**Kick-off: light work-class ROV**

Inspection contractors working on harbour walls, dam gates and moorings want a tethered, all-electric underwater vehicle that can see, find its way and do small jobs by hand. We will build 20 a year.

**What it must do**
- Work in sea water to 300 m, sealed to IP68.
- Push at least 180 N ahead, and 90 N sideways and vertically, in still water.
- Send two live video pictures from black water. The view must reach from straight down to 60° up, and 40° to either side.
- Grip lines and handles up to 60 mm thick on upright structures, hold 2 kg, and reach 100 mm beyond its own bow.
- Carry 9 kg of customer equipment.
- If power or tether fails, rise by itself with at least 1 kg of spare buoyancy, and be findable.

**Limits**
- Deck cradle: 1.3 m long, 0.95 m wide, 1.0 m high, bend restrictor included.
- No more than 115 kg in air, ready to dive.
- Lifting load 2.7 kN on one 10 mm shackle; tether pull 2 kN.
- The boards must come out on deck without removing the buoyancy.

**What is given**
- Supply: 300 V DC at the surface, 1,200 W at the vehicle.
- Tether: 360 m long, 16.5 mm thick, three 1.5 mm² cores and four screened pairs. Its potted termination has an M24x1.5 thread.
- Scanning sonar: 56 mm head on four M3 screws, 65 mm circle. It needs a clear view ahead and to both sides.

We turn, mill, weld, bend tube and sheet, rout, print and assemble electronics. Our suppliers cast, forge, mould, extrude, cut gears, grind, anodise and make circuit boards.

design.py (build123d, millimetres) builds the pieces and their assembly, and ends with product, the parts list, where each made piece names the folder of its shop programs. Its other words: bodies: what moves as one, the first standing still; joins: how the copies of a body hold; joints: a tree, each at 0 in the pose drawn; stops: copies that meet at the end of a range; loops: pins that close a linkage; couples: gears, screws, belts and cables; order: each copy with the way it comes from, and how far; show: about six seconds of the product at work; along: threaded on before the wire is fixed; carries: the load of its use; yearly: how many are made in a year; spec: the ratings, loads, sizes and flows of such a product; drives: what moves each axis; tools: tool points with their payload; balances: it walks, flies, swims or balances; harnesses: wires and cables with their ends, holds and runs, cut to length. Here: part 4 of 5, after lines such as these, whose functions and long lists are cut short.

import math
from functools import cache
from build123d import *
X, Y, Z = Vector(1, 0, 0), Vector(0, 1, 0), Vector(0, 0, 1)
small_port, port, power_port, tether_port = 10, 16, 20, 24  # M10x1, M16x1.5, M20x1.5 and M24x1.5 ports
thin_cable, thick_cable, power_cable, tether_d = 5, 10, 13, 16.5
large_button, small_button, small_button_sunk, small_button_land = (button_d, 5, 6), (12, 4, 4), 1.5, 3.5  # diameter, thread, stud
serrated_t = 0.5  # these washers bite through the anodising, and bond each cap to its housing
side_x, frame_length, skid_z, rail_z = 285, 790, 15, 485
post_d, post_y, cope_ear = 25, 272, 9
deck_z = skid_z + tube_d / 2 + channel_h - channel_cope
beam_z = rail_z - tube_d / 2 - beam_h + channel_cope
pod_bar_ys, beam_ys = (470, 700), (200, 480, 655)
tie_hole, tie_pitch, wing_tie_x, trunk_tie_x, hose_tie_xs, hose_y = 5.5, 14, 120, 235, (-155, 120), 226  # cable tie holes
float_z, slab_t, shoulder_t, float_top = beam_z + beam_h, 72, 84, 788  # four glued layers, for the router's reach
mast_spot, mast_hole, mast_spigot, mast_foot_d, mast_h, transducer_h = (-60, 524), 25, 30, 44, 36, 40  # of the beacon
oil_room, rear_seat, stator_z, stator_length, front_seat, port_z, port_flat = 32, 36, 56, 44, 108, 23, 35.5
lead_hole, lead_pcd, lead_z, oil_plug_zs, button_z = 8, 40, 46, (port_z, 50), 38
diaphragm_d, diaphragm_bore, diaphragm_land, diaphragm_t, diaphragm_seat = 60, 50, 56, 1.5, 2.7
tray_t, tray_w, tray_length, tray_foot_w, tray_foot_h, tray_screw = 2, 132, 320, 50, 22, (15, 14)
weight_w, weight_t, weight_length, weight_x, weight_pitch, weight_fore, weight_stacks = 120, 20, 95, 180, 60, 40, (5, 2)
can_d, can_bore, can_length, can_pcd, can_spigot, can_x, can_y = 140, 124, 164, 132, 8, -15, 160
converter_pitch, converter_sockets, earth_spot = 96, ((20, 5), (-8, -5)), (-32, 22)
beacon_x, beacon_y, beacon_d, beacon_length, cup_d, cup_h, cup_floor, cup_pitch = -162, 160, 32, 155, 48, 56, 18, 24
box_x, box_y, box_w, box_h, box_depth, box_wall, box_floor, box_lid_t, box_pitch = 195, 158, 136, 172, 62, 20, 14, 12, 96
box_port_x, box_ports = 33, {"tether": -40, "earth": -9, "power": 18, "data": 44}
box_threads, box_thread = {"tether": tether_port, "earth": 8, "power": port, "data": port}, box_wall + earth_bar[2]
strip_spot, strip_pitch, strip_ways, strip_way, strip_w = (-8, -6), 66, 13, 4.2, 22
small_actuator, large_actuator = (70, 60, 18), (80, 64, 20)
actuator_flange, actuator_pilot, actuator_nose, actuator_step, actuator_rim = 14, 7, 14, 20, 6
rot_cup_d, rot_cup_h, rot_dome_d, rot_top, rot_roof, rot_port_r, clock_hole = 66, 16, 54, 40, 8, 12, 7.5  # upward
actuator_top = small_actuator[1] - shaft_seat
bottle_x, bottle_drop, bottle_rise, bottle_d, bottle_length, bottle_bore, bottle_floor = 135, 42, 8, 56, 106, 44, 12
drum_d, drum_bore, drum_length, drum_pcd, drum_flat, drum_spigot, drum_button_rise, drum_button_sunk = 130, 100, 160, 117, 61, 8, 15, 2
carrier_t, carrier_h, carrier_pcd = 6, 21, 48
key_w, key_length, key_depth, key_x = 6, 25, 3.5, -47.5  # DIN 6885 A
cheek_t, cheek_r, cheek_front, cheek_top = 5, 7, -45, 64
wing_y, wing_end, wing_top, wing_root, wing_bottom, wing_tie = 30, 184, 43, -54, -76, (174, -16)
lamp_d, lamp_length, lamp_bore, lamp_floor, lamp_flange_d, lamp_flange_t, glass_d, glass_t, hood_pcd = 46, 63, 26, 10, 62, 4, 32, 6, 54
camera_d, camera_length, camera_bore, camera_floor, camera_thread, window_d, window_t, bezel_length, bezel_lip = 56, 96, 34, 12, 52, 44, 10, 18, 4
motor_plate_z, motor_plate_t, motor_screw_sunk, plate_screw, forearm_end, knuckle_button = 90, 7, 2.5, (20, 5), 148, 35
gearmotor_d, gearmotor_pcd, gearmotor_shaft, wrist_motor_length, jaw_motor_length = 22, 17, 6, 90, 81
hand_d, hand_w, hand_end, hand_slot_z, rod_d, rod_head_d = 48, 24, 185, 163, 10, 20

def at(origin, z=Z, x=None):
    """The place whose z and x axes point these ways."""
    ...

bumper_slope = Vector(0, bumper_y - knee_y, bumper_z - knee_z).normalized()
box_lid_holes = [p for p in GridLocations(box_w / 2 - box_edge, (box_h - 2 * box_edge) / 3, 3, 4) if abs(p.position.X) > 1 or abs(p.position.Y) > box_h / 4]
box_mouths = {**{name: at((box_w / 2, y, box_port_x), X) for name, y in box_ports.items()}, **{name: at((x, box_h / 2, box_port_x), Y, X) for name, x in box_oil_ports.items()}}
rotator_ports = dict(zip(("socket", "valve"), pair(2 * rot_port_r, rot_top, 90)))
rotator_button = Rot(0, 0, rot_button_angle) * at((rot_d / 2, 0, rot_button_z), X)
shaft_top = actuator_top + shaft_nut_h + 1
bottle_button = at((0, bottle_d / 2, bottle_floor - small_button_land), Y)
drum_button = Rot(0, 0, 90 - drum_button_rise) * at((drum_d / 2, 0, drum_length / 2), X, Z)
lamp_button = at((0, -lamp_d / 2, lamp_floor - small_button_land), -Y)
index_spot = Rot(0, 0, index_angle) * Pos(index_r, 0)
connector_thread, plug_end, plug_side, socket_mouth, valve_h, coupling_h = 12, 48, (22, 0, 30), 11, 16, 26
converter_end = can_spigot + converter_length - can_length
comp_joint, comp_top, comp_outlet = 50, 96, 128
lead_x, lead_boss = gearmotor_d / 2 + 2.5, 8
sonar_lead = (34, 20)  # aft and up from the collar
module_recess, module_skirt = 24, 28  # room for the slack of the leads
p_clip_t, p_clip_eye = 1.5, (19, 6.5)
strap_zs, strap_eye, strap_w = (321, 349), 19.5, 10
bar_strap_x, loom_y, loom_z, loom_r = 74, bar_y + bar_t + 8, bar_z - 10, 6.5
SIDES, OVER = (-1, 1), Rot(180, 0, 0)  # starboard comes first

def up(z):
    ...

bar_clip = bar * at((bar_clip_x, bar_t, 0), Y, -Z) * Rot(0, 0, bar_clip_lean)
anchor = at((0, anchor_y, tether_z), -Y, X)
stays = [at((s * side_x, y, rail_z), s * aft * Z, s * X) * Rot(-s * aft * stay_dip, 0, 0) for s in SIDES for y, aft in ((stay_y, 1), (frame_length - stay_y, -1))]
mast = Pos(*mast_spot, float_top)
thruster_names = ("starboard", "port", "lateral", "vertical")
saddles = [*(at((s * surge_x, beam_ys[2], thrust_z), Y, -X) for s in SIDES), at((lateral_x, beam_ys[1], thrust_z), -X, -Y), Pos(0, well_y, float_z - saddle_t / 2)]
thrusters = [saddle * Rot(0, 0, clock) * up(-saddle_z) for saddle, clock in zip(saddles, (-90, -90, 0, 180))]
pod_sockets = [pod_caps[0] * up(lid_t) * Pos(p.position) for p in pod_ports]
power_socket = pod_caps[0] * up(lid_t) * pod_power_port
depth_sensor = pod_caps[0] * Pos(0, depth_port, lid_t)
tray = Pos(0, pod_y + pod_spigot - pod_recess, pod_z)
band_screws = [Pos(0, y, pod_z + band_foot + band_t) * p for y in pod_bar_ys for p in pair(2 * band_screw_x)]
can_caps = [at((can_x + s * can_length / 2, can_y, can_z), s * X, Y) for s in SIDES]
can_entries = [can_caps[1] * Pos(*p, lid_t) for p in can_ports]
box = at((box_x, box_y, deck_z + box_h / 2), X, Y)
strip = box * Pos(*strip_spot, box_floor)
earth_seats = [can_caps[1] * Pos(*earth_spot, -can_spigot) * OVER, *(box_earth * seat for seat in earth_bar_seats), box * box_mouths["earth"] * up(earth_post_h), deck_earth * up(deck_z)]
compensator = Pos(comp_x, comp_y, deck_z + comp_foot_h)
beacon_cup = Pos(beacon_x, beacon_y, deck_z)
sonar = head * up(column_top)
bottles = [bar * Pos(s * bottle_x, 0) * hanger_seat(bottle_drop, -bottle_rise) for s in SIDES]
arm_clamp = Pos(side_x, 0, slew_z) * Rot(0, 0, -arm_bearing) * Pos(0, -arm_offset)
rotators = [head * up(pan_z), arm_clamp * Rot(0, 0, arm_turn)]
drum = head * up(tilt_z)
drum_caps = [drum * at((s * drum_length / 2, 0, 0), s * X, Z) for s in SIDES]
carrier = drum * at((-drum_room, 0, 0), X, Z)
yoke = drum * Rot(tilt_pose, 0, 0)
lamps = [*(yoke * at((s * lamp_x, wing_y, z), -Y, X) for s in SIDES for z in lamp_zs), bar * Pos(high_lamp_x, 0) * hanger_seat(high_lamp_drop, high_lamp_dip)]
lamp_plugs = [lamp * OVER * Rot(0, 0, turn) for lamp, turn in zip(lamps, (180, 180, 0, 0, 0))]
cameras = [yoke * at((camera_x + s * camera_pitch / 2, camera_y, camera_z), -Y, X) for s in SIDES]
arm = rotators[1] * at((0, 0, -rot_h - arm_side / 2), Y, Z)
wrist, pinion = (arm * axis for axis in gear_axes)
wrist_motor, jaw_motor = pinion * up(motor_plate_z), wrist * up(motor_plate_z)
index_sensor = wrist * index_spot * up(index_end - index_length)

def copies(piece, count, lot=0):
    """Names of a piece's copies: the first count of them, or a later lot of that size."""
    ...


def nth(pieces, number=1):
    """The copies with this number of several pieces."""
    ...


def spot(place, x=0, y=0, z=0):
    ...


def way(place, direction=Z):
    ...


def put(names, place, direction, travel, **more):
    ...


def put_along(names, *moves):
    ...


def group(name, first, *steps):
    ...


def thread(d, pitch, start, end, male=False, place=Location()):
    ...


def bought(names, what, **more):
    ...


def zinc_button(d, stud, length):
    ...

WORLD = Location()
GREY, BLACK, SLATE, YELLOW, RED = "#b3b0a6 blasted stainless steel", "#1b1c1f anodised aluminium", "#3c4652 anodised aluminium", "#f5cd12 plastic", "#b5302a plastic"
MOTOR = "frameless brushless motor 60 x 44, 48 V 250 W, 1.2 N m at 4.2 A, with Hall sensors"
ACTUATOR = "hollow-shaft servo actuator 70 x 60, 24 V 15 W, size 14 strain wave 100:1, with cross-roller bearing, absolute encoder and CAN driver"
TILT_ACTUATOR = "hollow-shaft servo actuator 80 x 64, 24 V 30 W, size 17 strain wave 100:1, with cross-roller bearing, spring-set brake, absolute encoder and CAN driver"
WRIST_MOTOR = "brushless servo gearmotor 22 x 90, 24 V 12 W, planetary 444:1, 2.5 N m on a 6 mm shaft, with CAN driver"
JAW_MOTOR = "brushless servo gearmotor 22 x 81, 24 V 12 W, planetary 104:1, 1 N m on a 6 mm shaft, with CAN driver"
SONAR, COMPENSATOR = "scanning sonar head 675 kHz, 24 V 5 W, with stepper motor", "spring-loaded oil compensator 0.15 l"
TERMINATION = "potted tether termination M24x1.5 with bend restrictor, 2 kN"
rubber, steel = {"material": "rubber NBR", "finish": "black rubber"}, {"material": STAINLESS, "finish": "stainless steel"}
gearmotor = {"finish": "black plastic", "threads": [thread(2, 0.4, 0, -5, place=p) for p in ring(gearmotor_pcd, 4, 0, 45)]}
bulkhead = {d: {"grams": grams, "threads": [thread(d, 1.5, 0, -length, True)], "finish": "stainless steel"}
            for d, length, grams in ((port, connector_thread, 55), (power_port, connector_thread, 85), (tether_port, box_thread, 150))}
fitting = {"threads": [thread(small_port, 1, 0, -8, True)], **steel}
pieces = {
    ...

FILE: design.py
    **bought("Diaphragm", "beaded rolling diaphragm, cylinder 50, piston 44", grams=6, **rubber),

    **bought("Cable strap", "rubber cable strap for 30 mm tube", grams=4, **rubber),
    **bought("Earth lock washer", "serrated lock washer DIN 6798 A 4.3", grams=0.1, **steel),
    **bought("Pod lock washer, Can lock washer, Drum lock washer, Rotator lock washer, Forearm lock washer", "serrated safety washer 4.3 x 7 x 0.5", grams=0.1, **steel),
    **bought("Tilt key", f"parallel key DIN 6885 A {key_w} x {key_w} x {key_length}", grams=7, **steel),
    **bought("Cable clip", "lined P-clip for 10 mm cable", grams=6, **steel),
    **bought("Rod pin", "end-grooved pin 4 x 14", material="phosphor bronze", finish="bronze", grams=1.5),
    **bought("Jaw pin", f"end-grooved pin 5 x {hand_w}", material="phosphor bronze", finish="bronze", grams=4),
    **bought("Pinion bush", "plain bush 10x12x6", material="sintered bronze", finish="bronze", grams=1.5),
    **bought("Wrist bush", "flanged bush 15x18x10", material="sintered bronze", finish="bronze", grams=7),
    **bought("Anode", "zinc disc anode 40 x 14", material="zinc", finish="zinc", grams=105),
    **bought("Thruster anode, Pod anode, Can anode, Drum anode, Camera anode, Knuckle anode", **zinc_button(*large_button), grams=22),
    **bought("Lamp anode, Instrument anode, Rotator anode", **zinc_button(*small_button), grams=8),
    **bought("Tether grip", TERMINATION, grams=230, threads=[thread(tether_port, 1.5, -4, -22, True)], **steel),
    **bought("Bend restrictor", TERMINATION, grams=85, **rubber),
    **bought("Tether nut", "lock nut M24x1.5", grams=35, threads=[thread(tether_port, 1.5, 0, 10)], **steel),
    **bought("Thruster penetrator", "potted cable gland M16x1.5 with face seal", grams=30, threads=[thread(port, 1.5, 0, -8, True)], **steel),
    **bought("Box penetrator", f"potted cable gland M16x1.5 x {box_thread} with face seal", grams=50, threads=[thread(port, 1.5, 0, -box_thread, True)], **steel),
    **{f"{name} socket": {"bought": f"miniature underwater bulkhead connector, 4 pins, M10x1 x {wall + 1} with face seal", "grams": 14, "threads": [thread(small_port, 1, 0, -wall, True)], "finish": "stainless steel"}
       for name, wall in (("Instrument", bottle_floor), ("Rotator", rot_roof), ("Camera", camera_floor))},
    **bought("Pod connector, Lamp connector", "underwater bulkhead connector M16x1.5 with face seal", **bulkhead[port]),
    **bought("Power connector", "underwater bulkhead connector M20x1.5, 2 x 40 A, with face seal", **bulkhead[power_port]),
    **bought("Can connector", "underwater bulkhead connector M16x1.5, 3 pins, 600 V 10 A, with face seal", **bulkhead[port]),
    **bought("Tether connector", f"underwater bulkhead connector M24x1.5 x {box_thread}, 12 pins, 600 V, with face seal", **bulkhead[tether_port]),
    **bought("Pod plug", "moulded underwater plug with locking sleeve", finish=RED, grams=25),
    **bought("Lamp plug", "moulded right-angle underwater plug with locking sleeve", finish=RED, grams=22),
    **bought("Power plug", "moulded underwater plug, 2 x 40 A, with locking sleeve", finish=RED, grams=40),
    **bought("Can plug", "moulded underwater plug, 3 sockets, 600 V 10 A, with locking sleeve", finish=RED, grams=25),
    **bought("Tether plug", "moulded underwater plug, 12 sockets, 600 V, with locking sleeve", finish=RED, grams=55),
    **bought("Depth sensor", "pressure transducer 40 bar, 5 V, M16x1.5 with face seal", **bulkhead[port]),
    **bought("Pod valve, Can valve, Rotator valve", "relief valve 0.7 bar with vacuum-test port, M10x1 with face seal", grams=18, **fitting),
    **bought("Oil valve", "oil relief valve 1 bar, M10x1 with face seal", grams=18, **fitting),
    **bought("Fill coupling", "self-sealing oil coupling, M10x1 with face seal", grams=24, **fitting),
    **bought("Oil plug, Bleed plug", "screw plug DIN 908 M10x1 with face seal", grams=7, threads=[thread(small_port, 1, 0, -7, True)], **steel),
    **bought("Stator", MOTOR, finish="copper", grams=700),
    **bought("Rotor", MOTOR, finish="steel", grams=220),
    **bought("Converter", "isolated DC-DC converter 200-400 V to 48 V 1500 W, fused, with sockets", finish="aluminium", grams=1700),
    **bought("Terminal strip", f"feed-through terminal strip, {strip_ways} ways, 500 V 16 A", finish="grey plastic", grams=65),
    **bought("Hose elbow", "push-in elbow M10x1 with face seal, for 6 mm hose", grams=30, threads=[thread(small_port, 1, 0, -connector_thread, True)], **steel),
    **bought("Compensator body", COMPENSATOR, finish="black plastic", grams=300, threads=[thread(10, 1.5, 0, -20, True)]),
    **bought("Compensator head", COMPENSATOR, finish="#3a4654 plastic", grams=330),
    **bought("Beacon", "self-powered acoustic beacon 32 x 155, for a remote transducer", finish="dark grey plastic", grams=280),
    **bought("Beacon transducer", "remote acoustic transducer 32 x 40 on an M16x1.5 stem, with lead", finish="black rubber", grams=90, threads=bulkhead[port]["threads"]),
    **bought("Compass", "fluxgate compass module 24 V 0.5 W, CAN", finish="black plastic", grams=90),
    **bought("Gyro", "rate gyro and attitude module 24 V 0.5 W, CAN", finish="black plastic", grams=90),
    **bought("Sonar body", SONAR, finish=SLATE, grams=620),
    **bought("Sonar cap", SONAR, finish="#2f6fb8 plastic", grams=60),
    **bought("Sonar transducer", SONAR, finish="black plastic", grams=40),
    **bought("Actuator case", ACTUATOR, finish="aluminium", grams=600),
    **bought("Actuator output", ACTUATOR, finish="steel", grams=160),
    **bought("Tilt actuator case", TILT_ACTUATOR, finish="aluminium", grams=830),
    **bought("Tilt actuator output", TILT_ACTUATOR, finish="steel", grams=180),
    **bought("Wrist motor", WRIST_MOTOR, grams=180, **gearmotor),
    **bought("Wrist motor shaft", WRIST_MOTOR, finish="steel", grams=6),
    **bought("Jaw motor", JAW_MOTOR, grams=160, **gearmotor),
    **bought("Jaw motor shaft", JAW_MOTOR, finish="steel", grams=4),
    **bought("Index sensor", "Hall switch in a 6.5 x 30 barrel, 5 V", finish="stainless steel", grams=5),
    **bought("Index magnet", "MAGNET 4x3"),
    **bought("Lamp insert", "LED lamp insert 48 V 20 W with driver and reflector", finish="#77736a plastic", grams=40),
    **bought("Lamp glass", "toughened borosilicate window 32 x 6", material="glass", finish="clear", grams=11),
    **bought("Camera module", "colour video camera module 24 V 2 W, 95 degree lens", finish="black plastic", grams=130),
}


def pressed(*pairs):
    return [[a, b, "press"] for a, b in pairs]


# Welds are TIG with 316L filler, on the bail's web in stitches from both sides; the guard's crossed wires are resistance welded.
welds = [("Side hoop-1", "Side hoop-2"), ("Side hoop-3", "Side hoop-4"), ("Head plate-1", "Bow hoop-1"), ("Tether anchor-1", "Stern tube-1"),
         *((name, f"Side hoop-{k}") for name in nth("Bow hoop, Deck, Top crossbar") for k in (1, 3)),
         *((name, f"Side hoop-{k}") for name in ("Stern tube-1", "Pod crossbar-1", "Pod crossbar-2", "Top crossbar-2", "Top crossbar-3") for k in (2, 4)),
         *((name, f"Side hoop-{2 * k - 1}") for k in (1, 2) for name in nth("Side post, Bumper socket", k)),
         *(nth(names, k) for k in (1, 2) for names in ("Bar upstand, Bumper socket", "Bail spacer, Top crossbar")), *((name, "Bumper-1") for name in copies("Brace", 2)),
         *(nth(names, k) for k in (1, 2, 3, 4) for names in ("Rail spacer, Side hoop", "Stay collar, Float stay")),
         *((name, "Lifting bail-1") for name in ("Bail web-1", *copies("Float washer", 2))), *((a, b) for a in copies("Guard ring", 2) for b in copies("Guard leg", 2))]
joins = [
    *([a, b, "weld"] for a, b in welds),
    *([*nth(names, k), how] for k in (1, 2, 3, 4) for names, how in (
        ("Stator, Thruster housing", "glue"), ("Rotor, Thruster shaft", "glue"), ("Motor bearing inner, Thruster shaft", "press"), ("Drive pin, Thruster shaft", "press"),
        ("Thruster seal, Thruster shaft", "press"), ("Seal seat, Thruster tail", "press"), ("Saddle pad, Thruster saddle", "glue"), ("Saddle cap, Thruster housing", "clamp"))),
    *([name, f"Nozzle-{k + 1}", "glue"] for k in range(4) for name in copies("Nozzle sleeve", 4, k)),
    *pressed(*((name, f"Thruster shaft-{k + 1}") for k in range(4) for name in copies("Thrust bearing inner", 2, k))),
    *([*nth(names, k), how] for k in (1, 2) for names, how in (
        ("Rotator seal, Rotator body", "press"), ("Tilt seal, Drum cap", "press"), ("Hub pin, Tilt hub", "press"), ("Camera module, Camera housing", "glue"), ("Band liner, Pod band", "glue"))),
    # The standoffs are self-clinching
    *pressed(*((name, host) for piece, count, host in (("Standoff", 8, "Board tray-1"), ("Stop pin", 2, "Rotator collar-1"), ("Hub pin", 2, "Tilt shaft-1"),
                                                      ("Wrist bush", 2, "Forearm-1"), ("Jaw pin", 2, "Hand-1"), ("Rod pin", 2, "Push rod-1"))
               for name in copies(piece, count))),
    *pressed(("Stop pin-3", "Rotator collar-2"),
             *map(nth, ("Tilt bearing inner, Tilt shaft", "Tilt key, Tilt shaft", "Wrist gear, Hand", "Wrist seal, Forearm", "Pinion bush, Forearm", "Pinion pin, Wrist pinion", "Pinion pin, Wrist motor shaft"))),
    # The plugs push on and are locked by threaded sleeves
    *([*nth(f"{kind} plug, {kind} connector", k + 1), "press"] for kind, count in (("Pod", len(pod_sockets)), ("Lamp", len(lamps)), ("Power", 1), ("Tether", 1)) for k in range(count)),
    ["Index sensor-1", "Forearm-1", "glue"], ["Index magnet-1", "Hand-1", "glue"],  # the epoxy covers the magnet
    ["Tilt actuator output-1", "Tilt shaft-1", "glue"],  # medium retaining compound takes the play out of the key
    ["Compass-1", "Instrument pod-1", "glue"], ["Gyro-1", "Instrument pod-2", "glue"],
    # The layers are bonded with epoxy over two rods in the bail holes; the float is then faired and sprayed as one.
    ["Float slab-1", "Float base-1", "glue"], ["Float shoulder-1", "Float slab-1", "glue"], ["Float crown-1", "Float shoulder-1", "glue"], ["Beacon mast-1", "Float crown-1", "glue"],
    *([name, f"Side float-{k + 1}", "glue"] for k in (0, 1) for name in copies("Float stay", 2, k)),  # the epoxy seals the bores, and cures on the frame
    ["Arm clamp cap-1", "Side hoop-3", "clamp"],
    *([name, "Pod tube-1", "clamp"] for name in copies("Pod cradle", 2)),
    *([name, "Side hoop-3", "tie"] for name in copies("Cable strap", 2)),
    ["Bar strap-1", "Equipment bar-1", "tie"],
]

propellers = ["Left propeller-1", *copies("Right propeller", 3)]
LAMP = "Lamp body, Lamp insert, Lamp glass, Lamp O-ring, Lamp hood, Lamp connector, Lamp plug, Lamp anode"
CAMERA = "Camera housing, Camera module, Camera port, Camera O-ring, Camera bezel, Camera socket, Camera anode"
OUTPUT = "Actuator output, Rotator shaft, Shaft nut, Pilot O-ring, Rotator collar"
bodies = {
    "frame": ["Side hoop-1"],
    **{f"{name} propeller": [propellers[k], *nth("Thruster shaft, Rotor, Motor bearing inner, Thruster seal, Drive pin, Propeller washer, Propeller nut", k + 1), *copies("Thrust bearing inner", 2, k)]
       for k, name in enumerate(thruster_names)},
    "transducer": ["Sonar transducer-1"],
    "drum": [*nth("Drum, Drum anode, Tilt carrier, Tilt actuator case, Tilt bearing outer"), *nth(OUTPUT), *copies("Collar screw", 4), *copies("Drum screw", 12), *copies("Carrier screw", 6),
             *copies("Drum lock washer", 12), *copies("Tilt actuator screw", 6), *(name for k in (1, 2) for name in nth("Drum cap, Drum O-ring, Tilt seal, Stop pin", k))],
    "yoke": [*nth("Tilt shaft, Tilt key, Tilt actuator output, Tilt bearing inner, Camera cheek, Lamp cheek"), *copies("Cheek screw", 8), *copies("Lamp screw", 8), *copies("Hood screw", 12),
             *copies("Camera saddle", 4), *(name for k in (1, 2, 3, 4) for name in nth(LAMP, k)),
             *(name for k in (1, 2) for name in nth(CAMERA + ", Camera bolt, Camera nut, Tilt hub, Hub pin", k))],
    "arm": [*nth("Knuckle, Knuckle anode, Forearm, Forearm cover, Forearm O-ring, Motor plate, Wrist motor, Jaw motor, Wrist seal, Pinion bush, Index sensor, Screw bearing seat"),
            *nth(OUTPUT, 2), "Stop pin-3", *copies("Collar screw", 4, 1), *copies("Forearm screw", 4), *copies("Forearm lock washer", 4), *copies("Motor screw", 8),
            *(name for k in (1, 2) for name in nth("Plate screw, Cover screw, Wrist bush", k))],
    "wrist pinion": nth("Wrist motor shaft, Wrist pinion, Pinion pin"),
    "hand": [*nth("Hand, Wrist gear, Index magnet"), "Screw bearing seat-2", *copies("Jaw pin", 2)],
    "jaw screw": [*nth("Jaw screw, Jaw motor shaft"), *copies("Screw bearing race", 2)],
    "push rod": [*nth("Push rod, Rod O-ring"), *copies("Rod pin", 2)],
    "upper jaw": ["Jaw-1"],
    "lower jaw": ["Jaw-2"],
}


def thruster_steps(k):
    t, one = thrusters[k], lambda names: nth(names, k + 1)
    thrust_pair = zip(copies("Thrust bearing inner", 2, k), copies("Thrust bearing outer", 2, k))
    return [
        group(f"rotor {k + 1}", *one("Thruster shaft"), put(one("Rotor"), t, Z, 170), put(one("Motor bearing inner, Motor bearing outer"), t, -Z, 20),
              *(put(list(rings), t, Z, 110) for rings in thrust_pair), put(one("Thruster seal"), t, Z, 110)),
        group(f"tail {k + 1}", *one("Thruster tail"), put(one("Tail O-ring"), t, -Z, 20), put(one("Seal seat"), t, -Z, 50)),
        group(f"nozzle {k + 1}", *one("Nozzle"), put(copies("Nozzle sleeve", 4, k), t, -Z, 20)),
        group(f"saddle {k + 1}", *one("Thruster saddle"), put(one("Saddle pad"), saddles[k], Y, 20)),
        group(f"thruster {k + 1}", *one("Thruster housing"), put(one("Stator"), t, Z, 100), put(one("Thruster penetrator"), t, X, 30), put(f"@rotor {k + 1}", t, Z, 110),
              put(f"@tail {k + 1}", t, Z, 120), put(f"@nozzle {k + 1}", t, Z, 100), *(put(copies(piece, 4, k), t, Z, 120) for piece in ("Tail washer", "Tail screw")),
              *(put(name, t, -Z, 50) for name in one("Diaphragm, Oil piston, Oil spring, Thruster nose")), put(copies("Nose screw", 4, k), t, -Z, 60),
              put(copies("Oil plug", 2, k), t, -X, 80), put(one("Thruster anode"), t, Y, 80),
              put_along(one("Drive pin"), Vector(way(t, X)) * 40, Vector(way(t)) * 80), put(propellers[k], t, Z, 80),
              put(one("Propeller washer"), t, Z, 40), put(one("Propeller nut"), t, Z, 40),
              put(f"@saddle {k + 1}", saddles[k], Y, 100), put(one("Saddle cap"), saddles[k], -Y, 100), put(copies("Saddle screw", 4, k), saddles[k], -Y, 120))]


def lamp_steps(k):
    lamp, one = lamps[k], lambda name: nth(name, k + 1)
    return group(f"lamp {k + 1}", *one("Lamp body"), put(one("Lamp connector"), lamp, -Z, 30), *(put(one(name), lamp, Z, 70) for name in ("Lamp insert", "Lamp O-ring", "Lamp glass", "Lamp hood")),
                 put(copies("Hood screw", 3, k), lamp, -Z, 110), put(one("Lamp anode"), lamp * lamp_button, Z, 30))


def camera_steps(k):
    camera, one = cameras[k], lambda name: nth(name, k + 1)
    return group(f"camera {k + 1}", *one("Camera housing"), put(one("Camera socket, Camera anode"), camera, -Z, 20),
                 *(put(one(name), camera, Z, 100) for name in ("Camera module", "Camera O-ring", "Camera port", "Camera bezel")))


def instrument_steps(k):
    bottle, one = bottles[k], lambda name: nth(name, k + 1)
    return [group(f"instrument cap {k + 1}", *one("Instrument cap"), put(one("Instrument O-ring"), bottle, -Z, 20), put(one("Vent O-ring"), bottle, Z, 20), put(one("Vent screw"), bottle, Z, 20)),
            group(f"instrument {k + 1}", *one("Instrument pod"), put(one("Instrument socket"), bottle, -Z, 20), put(("Compass-1", "Gyro-1")[k], bottle, Z, 110),
                  put(f"@instrument cap {k + 1}", bottle, Z, 40), put(one("Instrument anode"), bottle * bottle_button, Z, 30), put(one("Pod hanger"), bottle, -Z, 40), put(copies("Hanger screw", 2, k), bottle, -Z, 40))]


def rotator_steps(k, name, load, pins):
    """Builds a rotator on top of what it turns."""
    r, one = rotators[k], lambda names: nth(names, k + 1)
    return [group(f"{name} shaft", *one("Rotator shaft"), put(one("Pilot O-ring"), r, -Z, 15)),
            group(f"{name} collar", *one("Rotator collar"), put(pins, r, Z, 20)),
            group(f"{name} drive", *one("Rotator body"), put(one("Rotator seal"), r, -Z, 20), put(one("Actuator case, Actuator output"), r, Z, 60), put(copies("Actuator screw", 6, k), r, Z, 60),
                  put(one("Rotator anode"), r * rotator_button, Z, 30)),
            group(f"{name} lid", *one("Rotator lid"), put(one("Rotator O-ring"), r, -Z, 15), put(one("Rotator socket, Rotator valve"), r, Z, 20)),
            group(name, load, put(f"@{name} shaft", r, Z, 30), put(f"@{name} collar", r, Z, 90), put(copies("Collar screw", 4, k), r, Z, 100),
                  put(f"@{name} drive", r, Z, 90), put(one("Shaft nut"), r, Z, 30), put(f"@{name} lid", r, Z, 40), *(put(copies(piece, 2, k), r, Z, 80) for piece in ("Rotator lock washer", "Rotator lid screw")))]


def onto(direction, travel, *lots):
    """Steps that bring each lot in turn from the same side."""
    return [put(lot, WORLD, direction, travel) for lot in lots]


def bonded(housing, lot=0, count=6):
    """The serrated washers of one cap, and then its screws."""
    return copies(f"{housing} lock washer", count, lot), copies(f"{housing} screw", count, lot)


def side_float_steps(k):
    side, ends = SIDES[k] * X, (2 * k, 2 * k + 1)
    return [*(group(f"stay {j + 1}", f"Float stay-{j + 1}", put(f"Stay collar-{j + 1}", stays[j], -X, 70)) for j in ends),
            group(f"side float {k + 1}", f"Side float-{k + 1}", *(put(f"@stay {j + 1}", stays[j], -Y, 120) for j in ends)),
            *onto(side, 100, f"@side float {k + 1}"), put_along(copies("Stay nut", 2, k), -16 * side, 320 * Z)]


# Oil is pumped into each thruster at one plug until the other runs clear, then on until the piston is 41 mm under the nose's vent; the oil is not drawn
# Pod, can, head and arm are vacuum-tested through their valves once they are shut.
order = [
    *(group(f"side {k}", f"Side hoop-{2 * k - 1}", *onto(Y, 160, f"Side post-{k}", f"Side hoop-{2 * k}"), *onto(Z, 30, f"Bumper socket-{k}"), *onto(-Y, 60, f"Bar upstand-{k}"),
            *onto(X, 50, copies("Rail spacer", 2, k - 1))) for k in (1, 2)),
    {"put": ["@side 1"]},
    *onto(X, 60, nth("Stern tube, Bow hoop"), "@side 2"),
    put_along(["Deck-1", *copies("Pod crossbar", 2)], 20 * Z, 640 * X),
    put_along(copies("Top crossbar", 3), -20 * Z, 640 * X),
    *onto(Z, 60, copies("Bail spacer", 2)), *onto(-Y, 80, "Head plate-1"), *onto(Y, 40, "Tether anchor-1"),
    put_along(copies("Anode", 2), 2 * Z, 200 * X), put_along(copies("Anode bolt", 2), 30 * Z, 200 * X), *onto(-Z, 60, copies("Anode nut", 2)),
    put_along("Chin plate-1", -10 * Z, -300 * Y), put_along(copies("Chin bolt", 4), -60 * Z, -250 * Y), *onto(Z, 150, copies("Chin nut", 4)),

    *(step for k in range(4) for step in thruster_steps(k)),
    *onto(Z, 500, "@thruster 4"), *(put_along(copies(piece, 4, 3), 90 * Y, 400 * Z) for piece in ("Foot sleeve", "Foot screw")),
    put_along("@thruster 3", -20 * Z, -480 * X), *onto(Y, 300, "@thruster 1", "@thruster 2"), *onto(Z, 400, copies("Foot sleeve", 12), copies("Foot screw", 12)),

    group("tray", "Board tray-1", *onto(-Z, 40, copies("Standoff", 4)), *onto(Z, 40, copies("Standoff", 4, 1))),
    group("rack", "Pod front cap-1", *onto(Y, 20, "Pod O-ring-1"), *onto(-Y, 30, [*copies("Pod connector", len(pod_sockets)), *nth("Power connector, Depth sensor")], "Pod anode-1"), *onto(Y, 30, "@tray"),
          *onto(Y, 350, copies("Tray screw", 2)), *onto(Z, 100, "Control board-1", copies("Board screw", 4)), *onto(-Z, 100, "Drive board-1", copies("Board screw", 4, 1)),
          *onto(Y, 30, "Tray guide-1", copies("Guide bolt", 2)), put_along(copies("Guide nut", 2), -10 * Y, -80 * Z)),
    group("pod lid", "Pod rear cap-1", *onto(-Y, 20, "Pod O-ring-2"), *onto(Y, 30, "Pod valve-1", "Anode-3", "Anode screw-1")),
    *(group(f"band {k}", f"Pod band-{k}", *onto(-Z, 100, f"Band liner-{k}")) for k in (1, 2)),
    group("pod", "@rack", *onto(Y, 350, "Pod tube-1"), *onto(-Y, 50, *bonded("Pod")), *onto(Y, 40, "@pod lid", *bonded("Pod", 1)),
          *onto(-Z, 100, copies("Pod cradle", 2)), *onto(Z, 120, "@band 1", "@band 2", copies("Cable clip", 2), copies("Band screw", 4))),

    group("can base", "Can base cap-1", *onto(X, 30, "Can O-ring-1", "Converter-1"), *onto(X, 140, copies("Converter screw", 2)), *onto(-X, 20, "Can anode-1")),
    group("can lid", "Can port cap-1", *onto(-X, 20, "Can O-ring-2", "Earth lock washer-1", "Earth screw-1"), *onto(X, 20, ["Can connector-1", "Power connector-2", "Can valve-1"])),
    group("can", "@can base", *onto(X, 140, "Can tube-1"), *onto(-X, 30, *bonded("Can")), *onto(X, 50, "@can lid", *bonded("Can", 1))),
    put_along("Can plate-1", 2 * Z, -380 * Y), put_along("@can", 2 * Z, -380 * Y), put_along(copies("U bolt", 2), 170 * Z, -380 * Y), *onto(-Z, 60, copies("U bolt nut", 4)),
    *(put_along(name, 20 * X, -380 * Y) for name in ("Can plug-1", "Power plug-2")),
    *(put_along(name, 20 * Z, -380 * Y) for name in ("Earth lock washer-5", "Earth bolt-1")), *onto(-Z, 60, "Earth nut-1"),
    group("earth post", "Earth post-1", *onto(Y, 30, "Post O-ring-1")),
    group("box", "Junction box-1", *onto(X, 70, copies("Box insert", len(box_lid_holes)), "Terminal strip-1", copies("Strip screw", 2), "Earth bar-1"),
          *onto(Y, 40, "@earth post", ["Tether connector-1", *copies("Box penetrator", 2)], *nth("Earth lock washer, Earth screw", 4)),
          *(step for k in (2, 3) for step in onto(X, 30, *nth("Earth lock washer, Earth screw", k))), *onto(Z, 40, *nth("Hose elbow, Oil valve, Fill coupling, Bleed plug"))),
    put_along("@box", 2 * Z, -380 * Y),
    group("compensator", "Compensator foot-1", *onto(Z, 40, nth("Compensator body, Compensator head"))),
    group("beacon", "Beacon cup-1", *onto(Z, 60, "Beacon-1"), *onto(Y, 20, "Beacon screw-1")),
    put_along("@beacon", 2 * Z, -380 * Y), put_along("@compensator", 2 * Z, -380 * Y), *onto(-Z, 70, copies("Deck screw", 6)),

    group("tilt shaft", "Tilt shaft-1", put("Tilt key-1", yoke, Z, 20), *onto(X, 40, nth("Tilt bearing inner, Tilt bearing outer"))),
    group("tilt drive", "Drum cap-1", *onto(-X, 20, "Tilt seal-1"),
          *onto(X, 70, "Drum O-ring-1", "Tilt carrier-1", copies("Carrier screw", 6), nth("Tilt actuator case, Tilt actuator output"), copies("Tilt actuator screw", 6)), *onto(X, 110, "@tilt shaft")),
    group("bearing cap", "Drum cap-2", *onto(X, 20, "Tilt seal-2"), *onto(-X, 30, "Drum O-ring-2")),
    *(camera_steps(k) for k in (0, 1)), *(lamp_steps(k) for k in range(5)),
    group("camera shelf", "Camera cheek-1", *(put(lot, yoke, -Z, 90) for lot in (["Camera saddle-1", "Camera saddle-3"], "@camera 1", "@camera 2", ["Camera saddle-2", "Camera saddle-4"])),
          put(copies("Camera bolt", 2), yoke, Z, 240), put(copies("Camera nut", 2), yoke, -Z, 40)),
    group("drum", "Drum-1", *onto(-X, 200, "@tilt drive"), *onto(-X, 50, *bonded("Drum"), "Tilt hub-1"), *onto(X, 60, "@bearing cap", *bonded("Drum", 1), "Tilt hub-2"),
          put(copies("Hub pin", 2), yoke, Z, 110), put("Drum anode-1", drum_caps[0] * OVER * drum_button, Z, 20)),
    *rotator_steps(0, "pan", "@drum", copies("Stop pin", 2)),
    group("head", "@pan", *onto(-X, 200, "@camera shelf"), *onto(-X, 110, copies("Cheek screw", 4)), *onto(X, 110, "Lamp cheek-1", copies("Cheek screw", 4, 1)),
          *(put(f"@lamp {k}", yoke, -Y, 160) for k in (1, 2, 3, 4)), put(copies("Lamp screw", 8), yoke, Y, 80), *onto(Z, 70, "Pan insulator-1")),
    put_along("@head", -50 * Z, -300 * Y), *onto(Z, 180, copies("Bolt sleeve", 4), copies("Rotator screw", 4)),

    group("push rod", "Push rod-1", put("Rod O-ring-1", arm, -Z, 50), put(copies("Rod pin", 2), arm, Y, 30)),
    group("arm motors", "Motor plate-1", put(nth("Wrist motor, Wrist motor shaft"), arm, -Z, 40), put(nth("Jaw motor, Jaw motor shaft"), arm, -Z, 100), put(copies("Motor screw", 8), arm, Z, 50),
          put("Wrist pinion-1", arm, Z, 40), put("Pinion pin-1", arm, X, 40),
          *(put(lot, arm, Z, 60) for lot in (nth("Screw bearing seat, Screw bearing race"), "Jaw screw-1", nth("Screw bearing seat, Screw bearing race", 2)))),
    group("hand", "Hand-1", put("Index magnet-1", arm, -Z, 50)),
    group("forearm", "Forearm-1", *(put(name, arm, -Z, 120) for name in nth("Wrist bush, Pinion bush, Index sensor")), *(put(name, arm, Z, 60) for name in ("Wrist bush-2", "Wrist seal-1", "@hand")),
          put("Wrist gear-1", arm, -Z, 100), put("@push rod", arm, Z, 100), put("Jaw-1", arm, X, 60), put("Jaw-2", arm, -X, 70), put(copies("Jaw pin", 2), arm, Y, 60),
          put("@arm motors", arm, -Z, 110), put(copies("Plate screw", 2), arm, -Z, 110), put("Forearm O-ring-1", arm, -Z, 80),
          put("Forearm cover-1", arm, -Y, 40), put(copies("Cover screw", 2), arm, -Y, 20)),
    group("tool", "Knuckle-1", put("@forearm", arm, Z, 80), *(put(lot, arm, Z, 260) for lot in bonded("Forearm", count=4)), *onto(-Z, 20, "Knuckle anode-1")),
    *rotator_steps(1, "slew", "@tool", "Stop pin-3"),
    group("arm", "@slew", *onto(Z, 70, "Arm clamp-1"), *onto(Z, 80, copies("Rotator screw", 4, 1))),
    put("@arm", arm_clamp, -Y, 300), put_along("Arm clamp cap-1", Vector(way(arm_clamp, Y)) * 20, 100 * X), put_along(copies("Arm clamp screw", 2), Vector(way(arm_clamp, Y)) * 40, 100 * X),

    # The pod slides in and out to starboard on its cradles; only the weights on that side come off to reach the boards.
    put_along("@pod", 2 * Z, -16 * Y, -450 * X), *onto(-Z, 80, copies("Cradle screw", 4)),
    *(put_along(name, 2 * Z, 240 * Y) for name in copies("Trim weight", sum(weight_stacks))),
    put_along(copies("Long weight bolt", 2), 122 * Z, -30 * Y, -200 * X), put_along(copies("Short weight bolt", 2), 60 * Z, 160 * Y), *onto(-Z, 60, copies("Weight nut", 4)),

    group("column", "Column-1", *onto(-Z, 30, "Column flange-1", copies("Column screw", 4)), *onto(-Y, 40, "Neck screw-1"),
          *onto(Z, 100, nth("Sonar body, Sonar cap, Sonar transducer"), copies("Sonar screw", 4))),
    *onto(Z, 350, "@column", copies("Flange screw", 4)),
    *(step for k in (0, 1) for step in instrument_steps(k)),
    group("high lamp", "@lamp 5", put("Lamp hanger-1", lamps[4], -Z, 50), put(copies("Hanger screw", 2, 2), lamps[4], -Z, 50)),
    group("bar", "Equipment bar-1", *onto(Z, 30, nth("Long rail, Short rail")), *onto(-Z, 70, copies("Rail screw", 4)),
          *(put_along(name, -5 * Y, -80 * Z) for name in ("@instrument 1", "@instrument 2", "@high lamp")), *onto(-Y, 170, copies("Hanger bolt", 6)), *onto(Y, 50, copies("Hanger nut", 6)),
          *onto(-Y, 170, "Clip bolt-1"), *onto(Y, 50, "Cable clip-3", "Clip nut-1")),
    *onto(Z, 360, "@bar"), *onto(-Y, 180, copies("Bar bolt", 2)), put_along(copies("Bar nut", 2), 40 * Y, 100 * Z),
    group("guard", "Guard ring-1", *onto(-X, 20, "Guard leg-1"), *onto(X, 20, "Guard leg-2"), *onto(Z, 20, "Guard ring-2"), *onto(Y, 30, copies("Guard nut", 2))),
    put_along("@guard", -14 * Y, 220 * Z), put_along(copies("Guard nut", 2, 1), 40 * Y, 220 * Z),
    group("bumper", "Bumper-1", put("Brace-1", WORLD, (X - bumper_slope).normalized(), 150), put("Brace-2", WORLD, (-X - bumper_slope).normalized(), 150),
          *onto(-Y, 40, "Bumper clamp-1"), *onto(Y, 280, "Bumper clamp-2"), *onto(-Y, 60, copies("Clamp bolt", 2)), *onto(Y, 280, copies("Clamp nut", 2))),
    *onto(-Y, 280, "@bumper"),
    *(step for k, s in enumerate(SIDES) for step in (*onto(s * X, 80, f"Bumper bolt-{k + 1}"), put_along(f"Bumper nut-{k + 1}", -s * 20 * X, 300 * Z))),

    *(step for k in (0, 1) for step in side_float_steps(k)),
    group("float", "Float base-1", *onto(Z, 20, "Float slab-1", "Float shoulder-1", "Float crown-1"), *onto(Z, 40, "Beacon mast-1", "Beacon transducer-1")),
    group("bail", "Lifting bail-1", *onto(X, 30, "Bail web-1"), *onto(-Z, 380, copies("Float washer", 2))),
    *onto(Z, 420, "@float", "@bail"),
    *(put_along(name, -30 * Z, 350 * X) for name in nth("Bail washer, Bail nut")), *(put_along(name, -20 * Z, 400 * Y) for name in nth("Bail washer, Bail nut", 2)),
    *(put_along(name, -45 * Y, 400 * X) for name in ("Power plug-1", *copies("Pod plug", len(pod_sockets)))),
    *(put_along(f"Lamp plug-{k + 1}", Vector(way(plug)) * 20, Vector(way(plug, X)) * 200) for k, plug in enumerate(lamp_plugs[:4])),
    put_along("Lamp plug-5", Vector(way(lamp_plugs[4])) * 20, 350 * Z),
    {"put": [*copies("Cable strap", 2), "Bar strap-1"], "in_place": "tied"},
    *onto(X, 100, "Box O-ring-1", "Box lid-1", *(copies(piece, len(box_lid_holes)) for piece in ("Lid washer", "Lid screw"))),
    put_along(nth("Tether grip, Bend restrictor"), 30 * Y, 300 * Z), put_along("Tether nut-1", -30 * Y, 300 * Z), put_along("Tether plug-1", 70 * Y, 120 * X),
]

# Electrics
#
# Rail    Source                                   Loads
# 300 V   surface unit through the tether, 4.4 A   converter in the power can
# 48 V    converter, 31 A                          four thrusters (4.6 A each, 7 A peak, 8 A fuses); control board (7 A fuse); five lamps (0.4 A each; 1.5, 1.5 and 1 A fuses)
# 24 V    control board, 4 A, 5 A peak             fused branches: AUX1 slew, wrist, jaw (2 A); AUX2 pan, tilt, sonar, compass, gyro (2.5 A); AUX3 and AUX4 a camera each (0.5 A)
# 5 V     a regulator on each board                processors, depth sensor, video drivers, the pod's humidity sensor
# VHALL   5 V through a 50 mA limiter and a diode  one for each thruster's Hall sensors: a short or 48 V on it stops that thruster alone
# PE      tether, to the junction box's earth bar  shells of the tether connector and both glands; frame, with bail and tether grip; power can and converter
#
# Unit                         Driver or input                         Harness
# thrusters and Hall sensors   drive board J2 to J5                    thruster tails and cables
# pan, tilt, compass, gyro     their own drivers, CAN 2 from J3        Bar, Pan tail, Tilt leads
# tilt brake                   the tilt actuator's own driver          Tilt leads
# slew, wrist, jaw             their own drivers, CAN 1 from J2        Arm, Slew tail, Forearm leads
# wrist index                  home input of the wrist motor           Wrist index
# sonar                        its own pair up the tether              Bar, Data
# cameras                      two line drivers, J4 and J5             wings, Data
# lamps                        three dimmers, J3 to J5                 Bar, wings
# depth sensor                 control board J7                        Depth tail
# beacon transducer            the beacon, on its own battery          Beacon
#
# The stop button is on the surface console and opens the 300 V contactor. Aboard, ENABLE falls and the bridges open when commands cease.
# The surface unit also holds the 300 V fuse, an insulation monitor and the equalising video receivers.
# The thrusters' CAN bus never leaves the pod. The two others end in the terminators of the tilt actuator and the jaw motor.
# Without power the brake holds the tilt, screw and gearing hold jaws and wrist, and pan and slew stay between their stops.
# At power-up the wrist turns to its index, and the jaws close at low current to find their zero.
# The tether's screen has a pin and a way of its own; other screens are joined to the GND pin in the pod's plugs.
# The cables of thrusters and junction box are potted in their glands, and the can's inner leads plugged in, before each is closed; here all are laid at the end
thruster_amps = 4.6
ARM_BUS, BAR_BUS = ([f"AUX{k}", "GND", f"CANH{k}", f"CANL{k}"] for k in (1, 2))
MAINS, link_nets, depth_nets = ["+300V", "0V", "PE"], ["FEED", "GND", "CANH", "CANL", "ENABLE"], ["+5V", "GND", "DEPTH"]
data_nets = ["SCREEN", "TETHER_A", "TETHER_B", "SONAR_A", "SONAR_B", "VIDEO1_P", "VIDEO1_N", "VIDEO2_P", "VIDEO2_N"]
tether_nets, strip_nets = MAINS + data_nets, [*MAINS[:2], "spare", "spare", *data_nets]
upper_nets = {
    "data": data_nets,
    "arm": ARM_BUS,
    "bar": [*BAR_BUS, "SONAR_A", "SONAR_B", "LAMPS3", "LAMP3"],
    "port wing": ["LAMPS1", "LAMP1", "AUX3", "GND", "CAMERA1_P", "CAMERA1_N"],
    "starboard wing": ["LAMPS2", "LAMP2", "AUX4", "GND", "CAMERA2_P", "CAMERA2_N"],
}


def thruster_nets(number):
    return [f"HALL_A{number}", f"HALL_B{number}", f"HALL_C{number}", f"VHALL{number}", f"W{number}", f"V{number}", f"U{number}", "GND"]


def service(net):
    """Colour, working current and wire size of a net."""
    kinds = {"+300V": ("brown", 4.4, 1.5), "0V": ("blue", 4.4, 1.5), "PE": ("green-yellow", 0, 1.5), "+48V": ("red", 23, 3.3), "FEED": ("red", 4.2, 0.75), "AUX": ("red", 1, 0.34),
             "+5V": ("red", 0.03, 0.25), "GND": ("black", 1, 0.34), "LAMPS": ("orange", 0.4, 0.34), "LAMP": ("violet", 0.4, 0.34), "CANH": ("yellow", 0.05, 0.14), "CANL": ("pink", 0.05, 0.14),
             "VHALL": ("red", 0.03, 0.25), "SCREEN": ("grey", 0, 0.25), **{phase: (colour, thruster_amps, 1) for phase, colour in zip("UVW", ("brown", "blue", "grey"))}}
    return kinds.get(net.rstrip("1234"), ("blue" if net.endswith(("_B", "_N")) else "white", 0.02, 0.14))


def wires(nets, start, end, pins=None):
    """pins: all the nets at the start, if it has more than these."""
    return [[net, f"{start}.{(pins or nets).index(net) + 1}", f"{end}.{k}", f"{service(net)[2]} mm2 {service(net)[0]} PTFE flex" + " 600 V" * (net in MAINS), service(net)[1]]
            for k, net in enumerate(nets, 1)]


def cable(kind, d, start, pins, end, nets=None):
    """pins: the nets at the start, from pin 1 on; nets: those that this cable takes."""
    cores = [[net, str(pins.index(net) + 1), str(k), f"{service(net)[0]} {service(net)[2]} mm2", service(net)[1]] for k, net in enumerate(nets or pins, 1)]
    return {"kind": kind, "d": d, "from": start, "to": end, "cores": cores}


def end_on(copy, place, by="lead", **more):
    return {"on": copy, "by": by, "at": spot(place), "out": way(place), **more}


def small_plug(copy, place, **more):
    return end_on(copy, place * up(socket_mouth), "M8 4", keyed="numbered sleeve", **more)


def jumper(name, socket, unit, place, start, end, length, nets):
    """The leads of a bulkhead socket. They are soldered to the unit while it lies before the housing's mouth, and then stow in two turns."""
    radius = (length - module_recess) / (4 * math.pi)
    turns = [spot(place * Rot(Z=90 * k), x=radius, z=start + (end - start) * (k + 3) / 13) for k in range(8)]
    return {"name": name, "after": socket, "ends": {"socket": end_on(socket, place * up(start)), "unit": end_on(unit, place * up(end) * OVER, "solder", pitch=1.5)},
            "runs": [["socket", length, *turns, "unit"]], "wires": wires(nets, "socket", "unit")}


def plug(kind, number, outlet, by, **more):
    return end_on(f"{kind} connector-{number}", outlet, by, drawn=f"{kind} plug-{number}", keyed="pin pattern and numbered sleeve", **more)


def lamp_plug(k):
    return plug("Lamp", k + 1, lamp_plugs[k] * at(plug_side, X), "M17 2")


def pod_plug(k, pins):
    """Moulded on once its cables are through their glands."""
    return plug("Pod", k + 1, pod_sockets[k] * up(plug_end), f"M17 {pins}", fitted_in_place=True)


def gland(copy, place):
    return {"by": copy, "at": spot(place, z=4.5), "along": way(place)}


def tie(copy, point, along):
    return {"tie": copy, "at": list(point), "along": list(along)}


def p_clip(number, place):
    return {"by": f"Cable clip-{number}", "at": spot(place, p_clip_eye[0], 0, p_clip_eye[1]), "along": way(place, Y)}


def terminals(side, nets):
    """Each net but the earth has one way of the strip: the tether takes its lower clamp, the vehicle its upper one."""
    middle = (strip_nets.index(nets[0]) + (len(nets) - strip_ways) / 2) * strip_way
    return end_on("Terminal strip-1", strip * at((-middle, side * strip_w / 2, box_port_x - box_floor), side * Y), "ferrule", row=way(strip, -X), pitch=strip_way)


def lug(copy, seat, out):
    return {"on": copy, "by": "ring M4", "at": spot(seat, z=serrated_t), "out": list(out), "row": way(seat)}


def can_ends(k, connector, by):
    """The leads of the can's connectors are plugged into the converter while the cap stands 80 mm off, and then stow in a loop."""
    return {"cap": end_on(connector, can_entries[k] * OVER * up(connector_thread)),
            "converter": end_on("Converter-1", can_caps[1] * Pos(*converter_sockets[k], converter_end), by, row=list(Y if k == 0 else Z), fitted_in_place=True)}


def can_loop(*points):
    return [spot(can_caps[1], x, y, -can_spigot - 8) for x, y in points]


def jacket_end(place, depth):
    return {"by": "strip", "at": spot(place, z=-depth), "along": way(place)}


def tail(name, copy, place, board, ref, length, leads):
    """The leads of a bulkhead part, plugged into a board."""
    return {"name": f"{name.capitalize()} tail", "after": "Board screw-8", "runs": [["cap", length, "board"]], "wires": leads,
            "ends": {"cap": end_on(copy, place * OVER * up(connector_thread)), "board": {"board": f"{board} board-1", "ref": ref, "fitted_in_place": True}}}


def supply_leads(end):
    return [[net, f"cap.{k}", f"{end}.{k}", f"AWG12 {service(net)[0]} silicone", 23] for k, net in enumerate(("GND", "+48V"), 1)]


SIGNAL, TWIN, VIDEO = "4x0.34 screened PUR robot cable", "2x0.34 PUR robot cable", "2x2x0.25 screened PUR robot cable"
lower_sockets = (8, 5, 6, 7)
thruster_ways = [*([295, [s * 90, 298, 132], [s * 128, 370, 145], "clip", 260, [s * 150, 590, 190]] for s in SIDES),
                 [450, [50, 262, 140], [78, 280, 280]], [480, [-50, 262, 140], [-125, 305, 350]]]


def thruster_cable(k):
    """The splice reaches out of the housing's open back, and stows in the oil room."""
    t, nets = thrusters[k], thruster_nets(k + 1)
    entry = t * at((port_flat, 0, port_z), X)
    clip = {"clip": p_clip(2 - k, band_screws[1 - k])} if k < 2 else {}
    return {"name": f"{thruster_names[k].capitalize()} thruster",
            "ends": {"pod": pod_plug(lower_sockets[k], 8), "cores": jacket_end(entry, port_flat - diaphragm_bore / 2), "splice": {"by": "splice", "at": spot(t, -15, 0, 19), "along": way(t, Y)},
                     "motor": end_on(f"Stator-{k + 1}", t * at((-lead_pcd / 2, 0, lead_z), -Z))},
            "holds": {"gland": gland(f"Thruster penetrator-{k + 1}", entry), **clip},
            "runs": [["pod", *thruster_ways[k], "gland", 15, "cores", 60, spot(t, 10, 11, 20), spot(t, -5, 17, 19), "splice",
                      90, spot(t, -4, -17, 19), spot(t, 8, -8, 23), spot(t, -6, 0, 27), spot(t, -lead_pcd / 2, 0, rear_seat), "motor"]],
            "cables": [cable("3x1 + screened 5x0.25 PUR cable, " + ("yellow" if k == 3 else "black"), thick_cable, "pod", nets, "cores")],
            "wires": wires(nets, "cores", "splice") + wires(nets, "splice", "motor")}


def wing_harness(k, name, socket, rise, video):
    """Two lamps and a camera, fed through one slack loop behind the drum that takes both pan and tilt."""
    s, nets = SIDES[k], upper_nets[name]
    behind = lambda x, y, z: spot(yoke, s * x, y, z)
    return {"name": name.capitalize(),
            "ends": {"pod": pod_plug(socket, 6), "camera": small_plug(f"Camera socket-{k + 1}", cameras[k] * OVER, exit=list(s * X)), "upper": lamp_plug(2 * k), "lower": lamp_plug(2 * k + 1)},
            "holds": {"beam": tie("Top crossbar-1", (s * wing_tie_x, beam_ys[0], beam_z - 6.5), Y),
                      "wing": tie(("Camera cheek-1", "Lamp cheek-1")[k], behind(wing_tie[0], wing_y + cheek_t + 6.5, wing_tie[1]), X)},
            "runs": [{"via": ["pod", rise, [s * 40 - 25, 290, 260], [s * 120, 280, 400], "beam", 415, [s * 100, 125, 400], [s * 50, 105, 340], behind(100, 55, -16), "wing"], "cover": "spiral"},
                     ["wing", 105, behind(208, 50, 1), "upper"], ["wing", 105, behind(208, 52, -33), "lower"],
                     ["wing", video, behind(222, 40, -50), behind(185, 44, -100), "camera"]],
            "cables": [*(cable(TWIN, thin_cable, "pod", nets, end, nets[:2]) for end in ("upper", "lower")), cable(VIDEO, thin_cable, "pod", nets, "camera", nets[2:])]}


def rotator_plug(k):
    return small_plug(f"Rotator socket-{k + 1}", rotators[k] * rotator_ports["socket"], exit=list(Y))


def actuator_plug(k, angle):
    """An actuator's two sockets are alike: the bus comes in at one, and goes on from the other down the hollow shaft."""
    socket = rotators[k] * Rot(0, 0, angle) * Pos(17.5, 0, actuator_top)
    return end_on(f"Actuator case-{k + 1}", socket, "JST PA 4", row=way(socket, Y), fitted_in_place=True, keyed="wired in parallel")


bar_nets = upper_nets["bar"]
harnesses = [
    *(tail(name, f"Pod connector-{k + 1}", pod_sockets[k], "Control", f"J{k + 1}", length, wires(nets, "cap", "board"))
      for k, ((name, nets), length) in enumerate(zip(upper_nets.items(), (80, 85, 90, 85, 75)))),
    *(tail(name, f"Pod connector-{socket + 1}", pod_sockets[socket], "Drive", f"J{k + 2}", length, wires(thruster_nets(k + 1), "cap", "board"))
      for k, (name, socket, length) in enumerate(zip(thruster_names, lower_sockets, (70, 70, 75, 75)))),
    tail("supply", "Power connector-1", power_socket, "Drive", "J1", 105, supply_leads("board")),
    tail("depth", "Depth sensor-1", depth_sensor, "Control", "J7", 120, wires(depth_nets, "cap", "board")),
    {"name": "Board link", "after": "Board screw-8", "ends": {"drive": {"board": "Drive board-1", "ref": "J6", "keyed": "wired one to one"}, "control": {"board": "Control board-1", "ref": "J6"}},
     "runs": [["drive", 90, spot(tray, y=tray_length + 10), "control"]],
     "wires": [[net, f"drive.{k}", f"control.{k}", f"AWG18 {colour} silicone", amps]
               for k, (net, colour, amps) in enumerate(zip(["FEED>+48V", *link_nets[1:]], ("red", "black", "yellow", "pink", "white"), (4.2, 4.2, 0.05, 0.05, 0.01)), 1)]},
    *(jumper(f"Lamp tail {k}", *nth("Lamp connector, Lamp insert", k), lamp, connector_thread, lamp_floor + module_recess, 110, [f"LAMPS{dimmer}", f"LAMP{dimmer}"])
      for k, (lamp, dimmer) in enumerate(zip(lamps, (2, 2, 1, 1, 3)), 1)),
    *(jumper(f"Camera tail {k}", *nth("Camera socket, Camera module", k), camera, camera_floor + 1, camera_floor + module_recess, 150, upper_nets[wing][2:])
      for k, (camera, wing) in enumerate(zip(cameras, ("starboard wing", "port wing")), 1)),
    *(jumper(f"{name} tail", f"Instrument socket-{k}", f"{name}-1", bottle, bottle_floor + 1, bottle_floor + module_recess, 150, BAR_BUS)
      for k, (name, bottle) in enumerate(zip(("Compass", "Gyro"), bottles), 1)),

    *({"name": f"{name} tail", "after": f"Shaft nut-{k + 1}",
       "ends": {"lid": end_on(f"Rotator socket-{k + 1}", r * rotator_ports["socket"] * OVER * up(rot_roof + 1)), "actuator": actuator_plug(k, -90)},
       "runs": [["lid", 80, spot(r, 10, 15, 20), spot(r, 19, 0, 22), spot(r, 11, -14, 28), "actuator"]], "wires": wires(bus, "lid", "actuator")}
      for k, (name, r, bus) in enumerate(zip(("Pan", "Slew"), rotators, (BAR_BUS, ARM_BUS)))),
    {"name": "Tilt leads", "after": "Shaft nut-1",
     "ends": {"pan": actuator_plug(0, 180), "tilt": end_on("Tilt actuator case-1", carrier * Pos(0, -24, carrier_h + large_actuator[1] - actuator_nose))},
     "runs": [["pan", 225, spot(rotators[0], -9, 0, 26), spot(rotators[0], z=shaft_top), spot(drum, z=drum_bore / 2), spot(drum, 22, 8, 36), spot(drum, 26, 24, 8), "tilt"]],
     "wires": wires(BAR_BUS, "pan", "tilt")},
    {"name": "Forearm leads", "after": "Shaft nut-2",
     "ends": {"slew": actuator_plug(1, 180), "splice": {"by": "splice", "at": spot(arm, 18, 0, 46), "along": way(arm), "body": "arm"},
              **{name.lower(): end_on(f"{name} motor-1", place * Pos(lead_x, 0, lead_boss - length))
                 for name, place, length in (("Wrist", wrist_motor, wrist_motor_length), ("Jaw", jaw_motor, jaw_motor_length))}},
     "runs": [["slew", 172, spot(rotators[1], -9, 0, 26), spot(rotators[1], z=shaft_top), spot(arm, x=28), spot(arm, 18, 0, 12), "splice", 80, spot(arm, 16, 8, 64), "jaw"],
              ["splice", 85, spot(arm, 16, -8, 64), "wrist"]],
     "wires": wires(ARM_BUS, "slew", "splice") + wires(ARM_BUS, "splice", "jaw") + wires(ARM_BUS, "splice", "wrist")},
    {"name": "Wrist index", "after": "Plate screw-2",
     "ends": {"sensor": end_on("Index sensor-1", index_sensor * OVER),
              "motor": end_on("Wrist motor-1", wrist_motor * Rot(0, 0, 35) * at((gearmotor_d / 2, 0, -70), X), "JST GH 3", row=way(arm), fitted_in_place=True)},
     "runs": [["sensor", 110, spot(wrist * index_spot, z=motor_plate_z), spot(arm, 10, -2, 50), "motor"]],
     "wires": [[net, f"sensor.{k}", f"motor.{k}", f"AWG28 {service(net)[0]} PTFE", 0.005] for k, net in enumerate(["+5V", "GND", "INDEX"], 1)]},

    {"name": "Tether",
     "ends": {"surface": {"by": "open", "at": spot(anchor, z=-200), "out": list(-Y)}, "box": plug("Tether", 1, box * box_mouths["tether"] * up(plug_end), "M23 12", fitted_in_place=True)},
     "holds": {"grip": gland("Tether grip-1", anchor)},
     "runs": [["surface", 204.5, "grip", 665, [45, 600, 258], [175, 450, 195], [222, 345, 108], "box"]],
     "cables": [cable("3x1.5 + 4x2x0.14 screened tether cable 600 V with aramid braid, yellow", tether_d, "surface", tether_nets, "box")]},
    {"name": "Tether tail", "after": "Cable strap-2",
     "ends": {"connector": end_on("Tether connector-1", box * box_mouths["tether"] * OVER * up(box_thread)), "power": terminals(-1, MAINS[:2]), "data": terminals(-1, data_nets),
              "earth": lug("Earth screw-2", earth_seats[1], -Y)},
     "runs": [["connector", 42, "power"], ["connector", 75, "data"], ["connector", 55, "earth"]],
     "wires": wires(MAINS[:2], "connector", "power") + wires(["PE"], "connector", "earth", tether_nets) + wires(data_nets, "connector", "data", tether_nets)},
    {"name": "Frame earth", "ends": {"post": lug("Earth screw-4", earth_seats[3], X), "deck": lug("Earth bolt-1", earth_seats[4], X)},
     "runs": [["post", 125, "deck"]], "wires": [["PE", "post.1", "deck.1", "4 mm2 green-yellow flex 600 V", 0]]},
    {"name": "High voltage", "after": "Cable strap-2",
     "ends": {"strip": terminals(1, MAINS[:2]), "earth": lug("Earth screw-3", earth_seats[2], -Y), "cores": jacket_end(box * box_mouths["power"], box_thread),
              "can": plug("Can", 1, can_entries[0] * up(plug_end), "M17 3", fitted_in_place=True)},
     "holds": {"box": gland("Box penetrator-1", box * box_mouths["power"])},
     "runs": [["strip", 40, "cores", box_thread + 4.5, "box", 285, [200, 296, 140], [160, 250, 135], "can"], ["cores", 55, "earth"]],
     "cables": [cable("3x1.5 PUR cable 600 V, brown", thick_cable, "cores", MAINS, "can")], "wires": wires(MAINS[:2], "cores", "strip") + wires(["PE"], "cores", "earth", MAINS)},
    {"name": "Can inlet", "after": "Can screw-6", "ends": {**can_ends(0, "Can connector-1", "Mini-Fit 1x3"), "earth": lug("Earth screw-1", earth_seats[0], Y)},
     "runs": [["cap", 135, *can_loop((50, 5), (45, -25), (25, -22)), "converter"], ["cap", 70, "earth"]],
     "wires": wires(MAINS, "cap", "converter") + wires(["PE"], "cap", "earth", MAINS)},
    {"name": "Can outlet", "after": "Can screw-6", "ends": can_ends(1, "Power connector-2", "XT60"),
     "runs": [["cap", 130, *can_loop((-32, -38), (-50, -18), (-35, -3)), "converter"]], "wires": supply_leads("converter")},
    {"name": "Supply",
     "ends": {name: plug("Power", k, place * up(plug_end), "M23 2", fitted_in_place=True, amps=40, mm2=6) for name, k, place in (("can", 2, can_entries[1]), ("pod", 1, power_socket))},
     "runs": [["can", 375, [172, 210, 78], [115, 264, 70], [25, 290, 85], "pod"]],
     "cables": [{"kind": "2x6 PUR cable", "d": power_cable, "from": "can", "to": "pod", "cores": [["GND", "1", "1", "black", 23], ["+48V", "2", "2", "red", 23]]}]},
    {"name": "Data", "after": "Cable strap-2", "ends": {"strip": terminals(1, data_nets), "cores": jacket_end(box * box_mouths["data"], box_thread), "pod": pod_plug(0, len(data_nets))},
     "holds": {"box": gland("Box penetrator-2", box * box_mouths["data"])},
     "runs": [["strip", 80, "cores", box_thread + 4.5, "box", 285, [180, 285, 180], [95, 288, 178], "pod"]],
     "cables": [cable("4x2x0.14 twisted-pair screened PUR cable", thick_cable, "cores", data_nets, "pod")], "wires": wires(data_nets, "cores", "strip")},
    {"name": "Beacon",
     "ends": {"transducer": end_on("Beacon transducer-1", mast * up(mast_h - connector_thread) * OVER), "beacon": small_plug("Beacon-1", beacon_cup * up(cup_floor + beacon_length))},
     "holds": {"beam": tie("Top crossbar-2", (-wing_tie_x, beam_ys[1], beam_z - 3), Y),
               **{f"post {k}": tie("Side post-1", (15.5 - side_x, post_y, z), Z) for k, z in enumerate((400, 325), 1)}},
     "runs": [["transducer", 435, [*mast_spot, float_z], [-90, 535, 448], "beam", 295, [-200, 360, 450], "post 1", 75, "post 2", 199, [-235, 240, 288], [-185, 180, 295], "beacon"]],
     "cables": [cable("2x0.25 screened PUR cable", thin_cable, "transducer", ["PING_P", "PING_N"], "beacon")]},
    *(thruster_cable(k) for k in range(4)),
    wing_harness(0, "starboard wing", 4, 380, 300),
    wing_harness(1, "port wing", 3, 395, 320),
    {"name": "Bar", "after": "@bar",
     "ends": {"pod": pod_plug(2, 8), "splice": {"by": "splice", "at": [176, loom_y, loom_z], "along": list(X)}, "pan": rotator_plug(0),
              "sonar": end_on("Sonar body-1", sonar * at((0, *sonar_lead), Y)), "lamp": lamp_plug(4),
              **{name: small_plug(f"Instrument socket-{k}", bottle * OVER) for k, (name, bottle) in enumerate(zip(("compass", "gyro"), bottles), 1)}},
     "holds": {"post": tie("Side post-2", (side_x - 18, post_y, 330), Z), "beam": tie("Top crossbar-1", (trunk_tie_x, beam_ys[0], beam_z - 5.5), Y),
               "clip": p_clip(3, bar_clip), **{f"bar {k}": tie("Equipment bar-1", (x, loom_y, loom_z), X) for k, x in enumerate((85, -85), 1)}},
     "runs": [["pod", 380, [30, 285, 235], [200, 275, 255], "post", 175, [255, 270, 410], "beam", 330, [245, 80, 450], [272, 40, 530], "clip", 46, "splice"],
              ["splice", 92, "bar 1", 173, "bar 2", 165, [-140, 30, 560], "lamp"],
              ["splice", 230, [145, 60, 575], [135, 72, 535], "gyro"], ["bar 2", 220, [-120, 55, 575], [-135, 72, 535], "compass"],
              ["bar 1", 225, [35, 45, 600], [8, 50, 690], "sonar"],
              {"via": ["bar 1", 150, [40, 45, 575], [8, 45, 548], "pan"], "cover": "sleeve"}],  # against the edge of the column's window
     "cables": [cable("4x2x0.34 twisted-pair PUR cable", thick_cable, "pod", bar_nets, "splice"),
                *(cable(SIGNAL, thin_cable, "splice", bar_nets, end, BAR_BUS) for end in ("pan", "compass", "gyro")),
                cable(SIGNAL, thin_cable, "splice", bar_nets, "sonar", bar_nets[:2] + bar_nets[4:6]), cable(TWIN, thin_cable, "splice", bar_nets, "lamp", bar_nets[6:])]},
    {"name": "Arm", "ends": {"pod": pod_plug(1, 4), "slew": rotator_plug(1)},
     "holds": {"post": tie("Side post-2", (side_x, post_y - 18, 330), Z),
               **{f"strap {k}": {"by": f"Cable strap-{k}", "at": [side_x - strap_eye, 0, z], "along": list(Z)} for k, z in enumerate(strap_zs, 1)}},
     "runs": [["pod", 365, [70, 300, 215], [240, 250, 250], "post", 335, [275, 200, 395], [266, 45, 400], "strap 2", 28, "strap 1", 103, "slew"]],
     "cables": [cable(SIGNAL + ", olive", thin_cable, "pod", ARM_BUS, "slew")]},
    {"name": "Compensator hose",
     "ends": {"compensator": end_on("Compensator head-1", compensator * at((0, 22, comp_outlet), Y), "fitting"),
              "box": end_on("Hose elbow-1", box * box_mouths["hose"] * at((22, 0, 11), X), "fitting")},
     "holds": {f"deck {k}": tie("Deck-1", (x, hose_y, deck_z + 3.5), X) for k, x in enumerate(hose_tie_xs, 1)},
     "runs": [["compensator", 240, [-222, 215, 160], "deck 1", 285, [-15, 242, 58], "deck 2", 295, [200, 262, 110], [205, 262, 200], "box"]],
     "cables": [{"kind": "PU hose 6x4, black", "d": 6, "from": "compensator", "to": "box"}]},
]

product = {
    "name": "Light work-class ROV",
    "yearly": 20,
    "pieces": pieces,
    "bodies": bodies,
    "joins": joins,
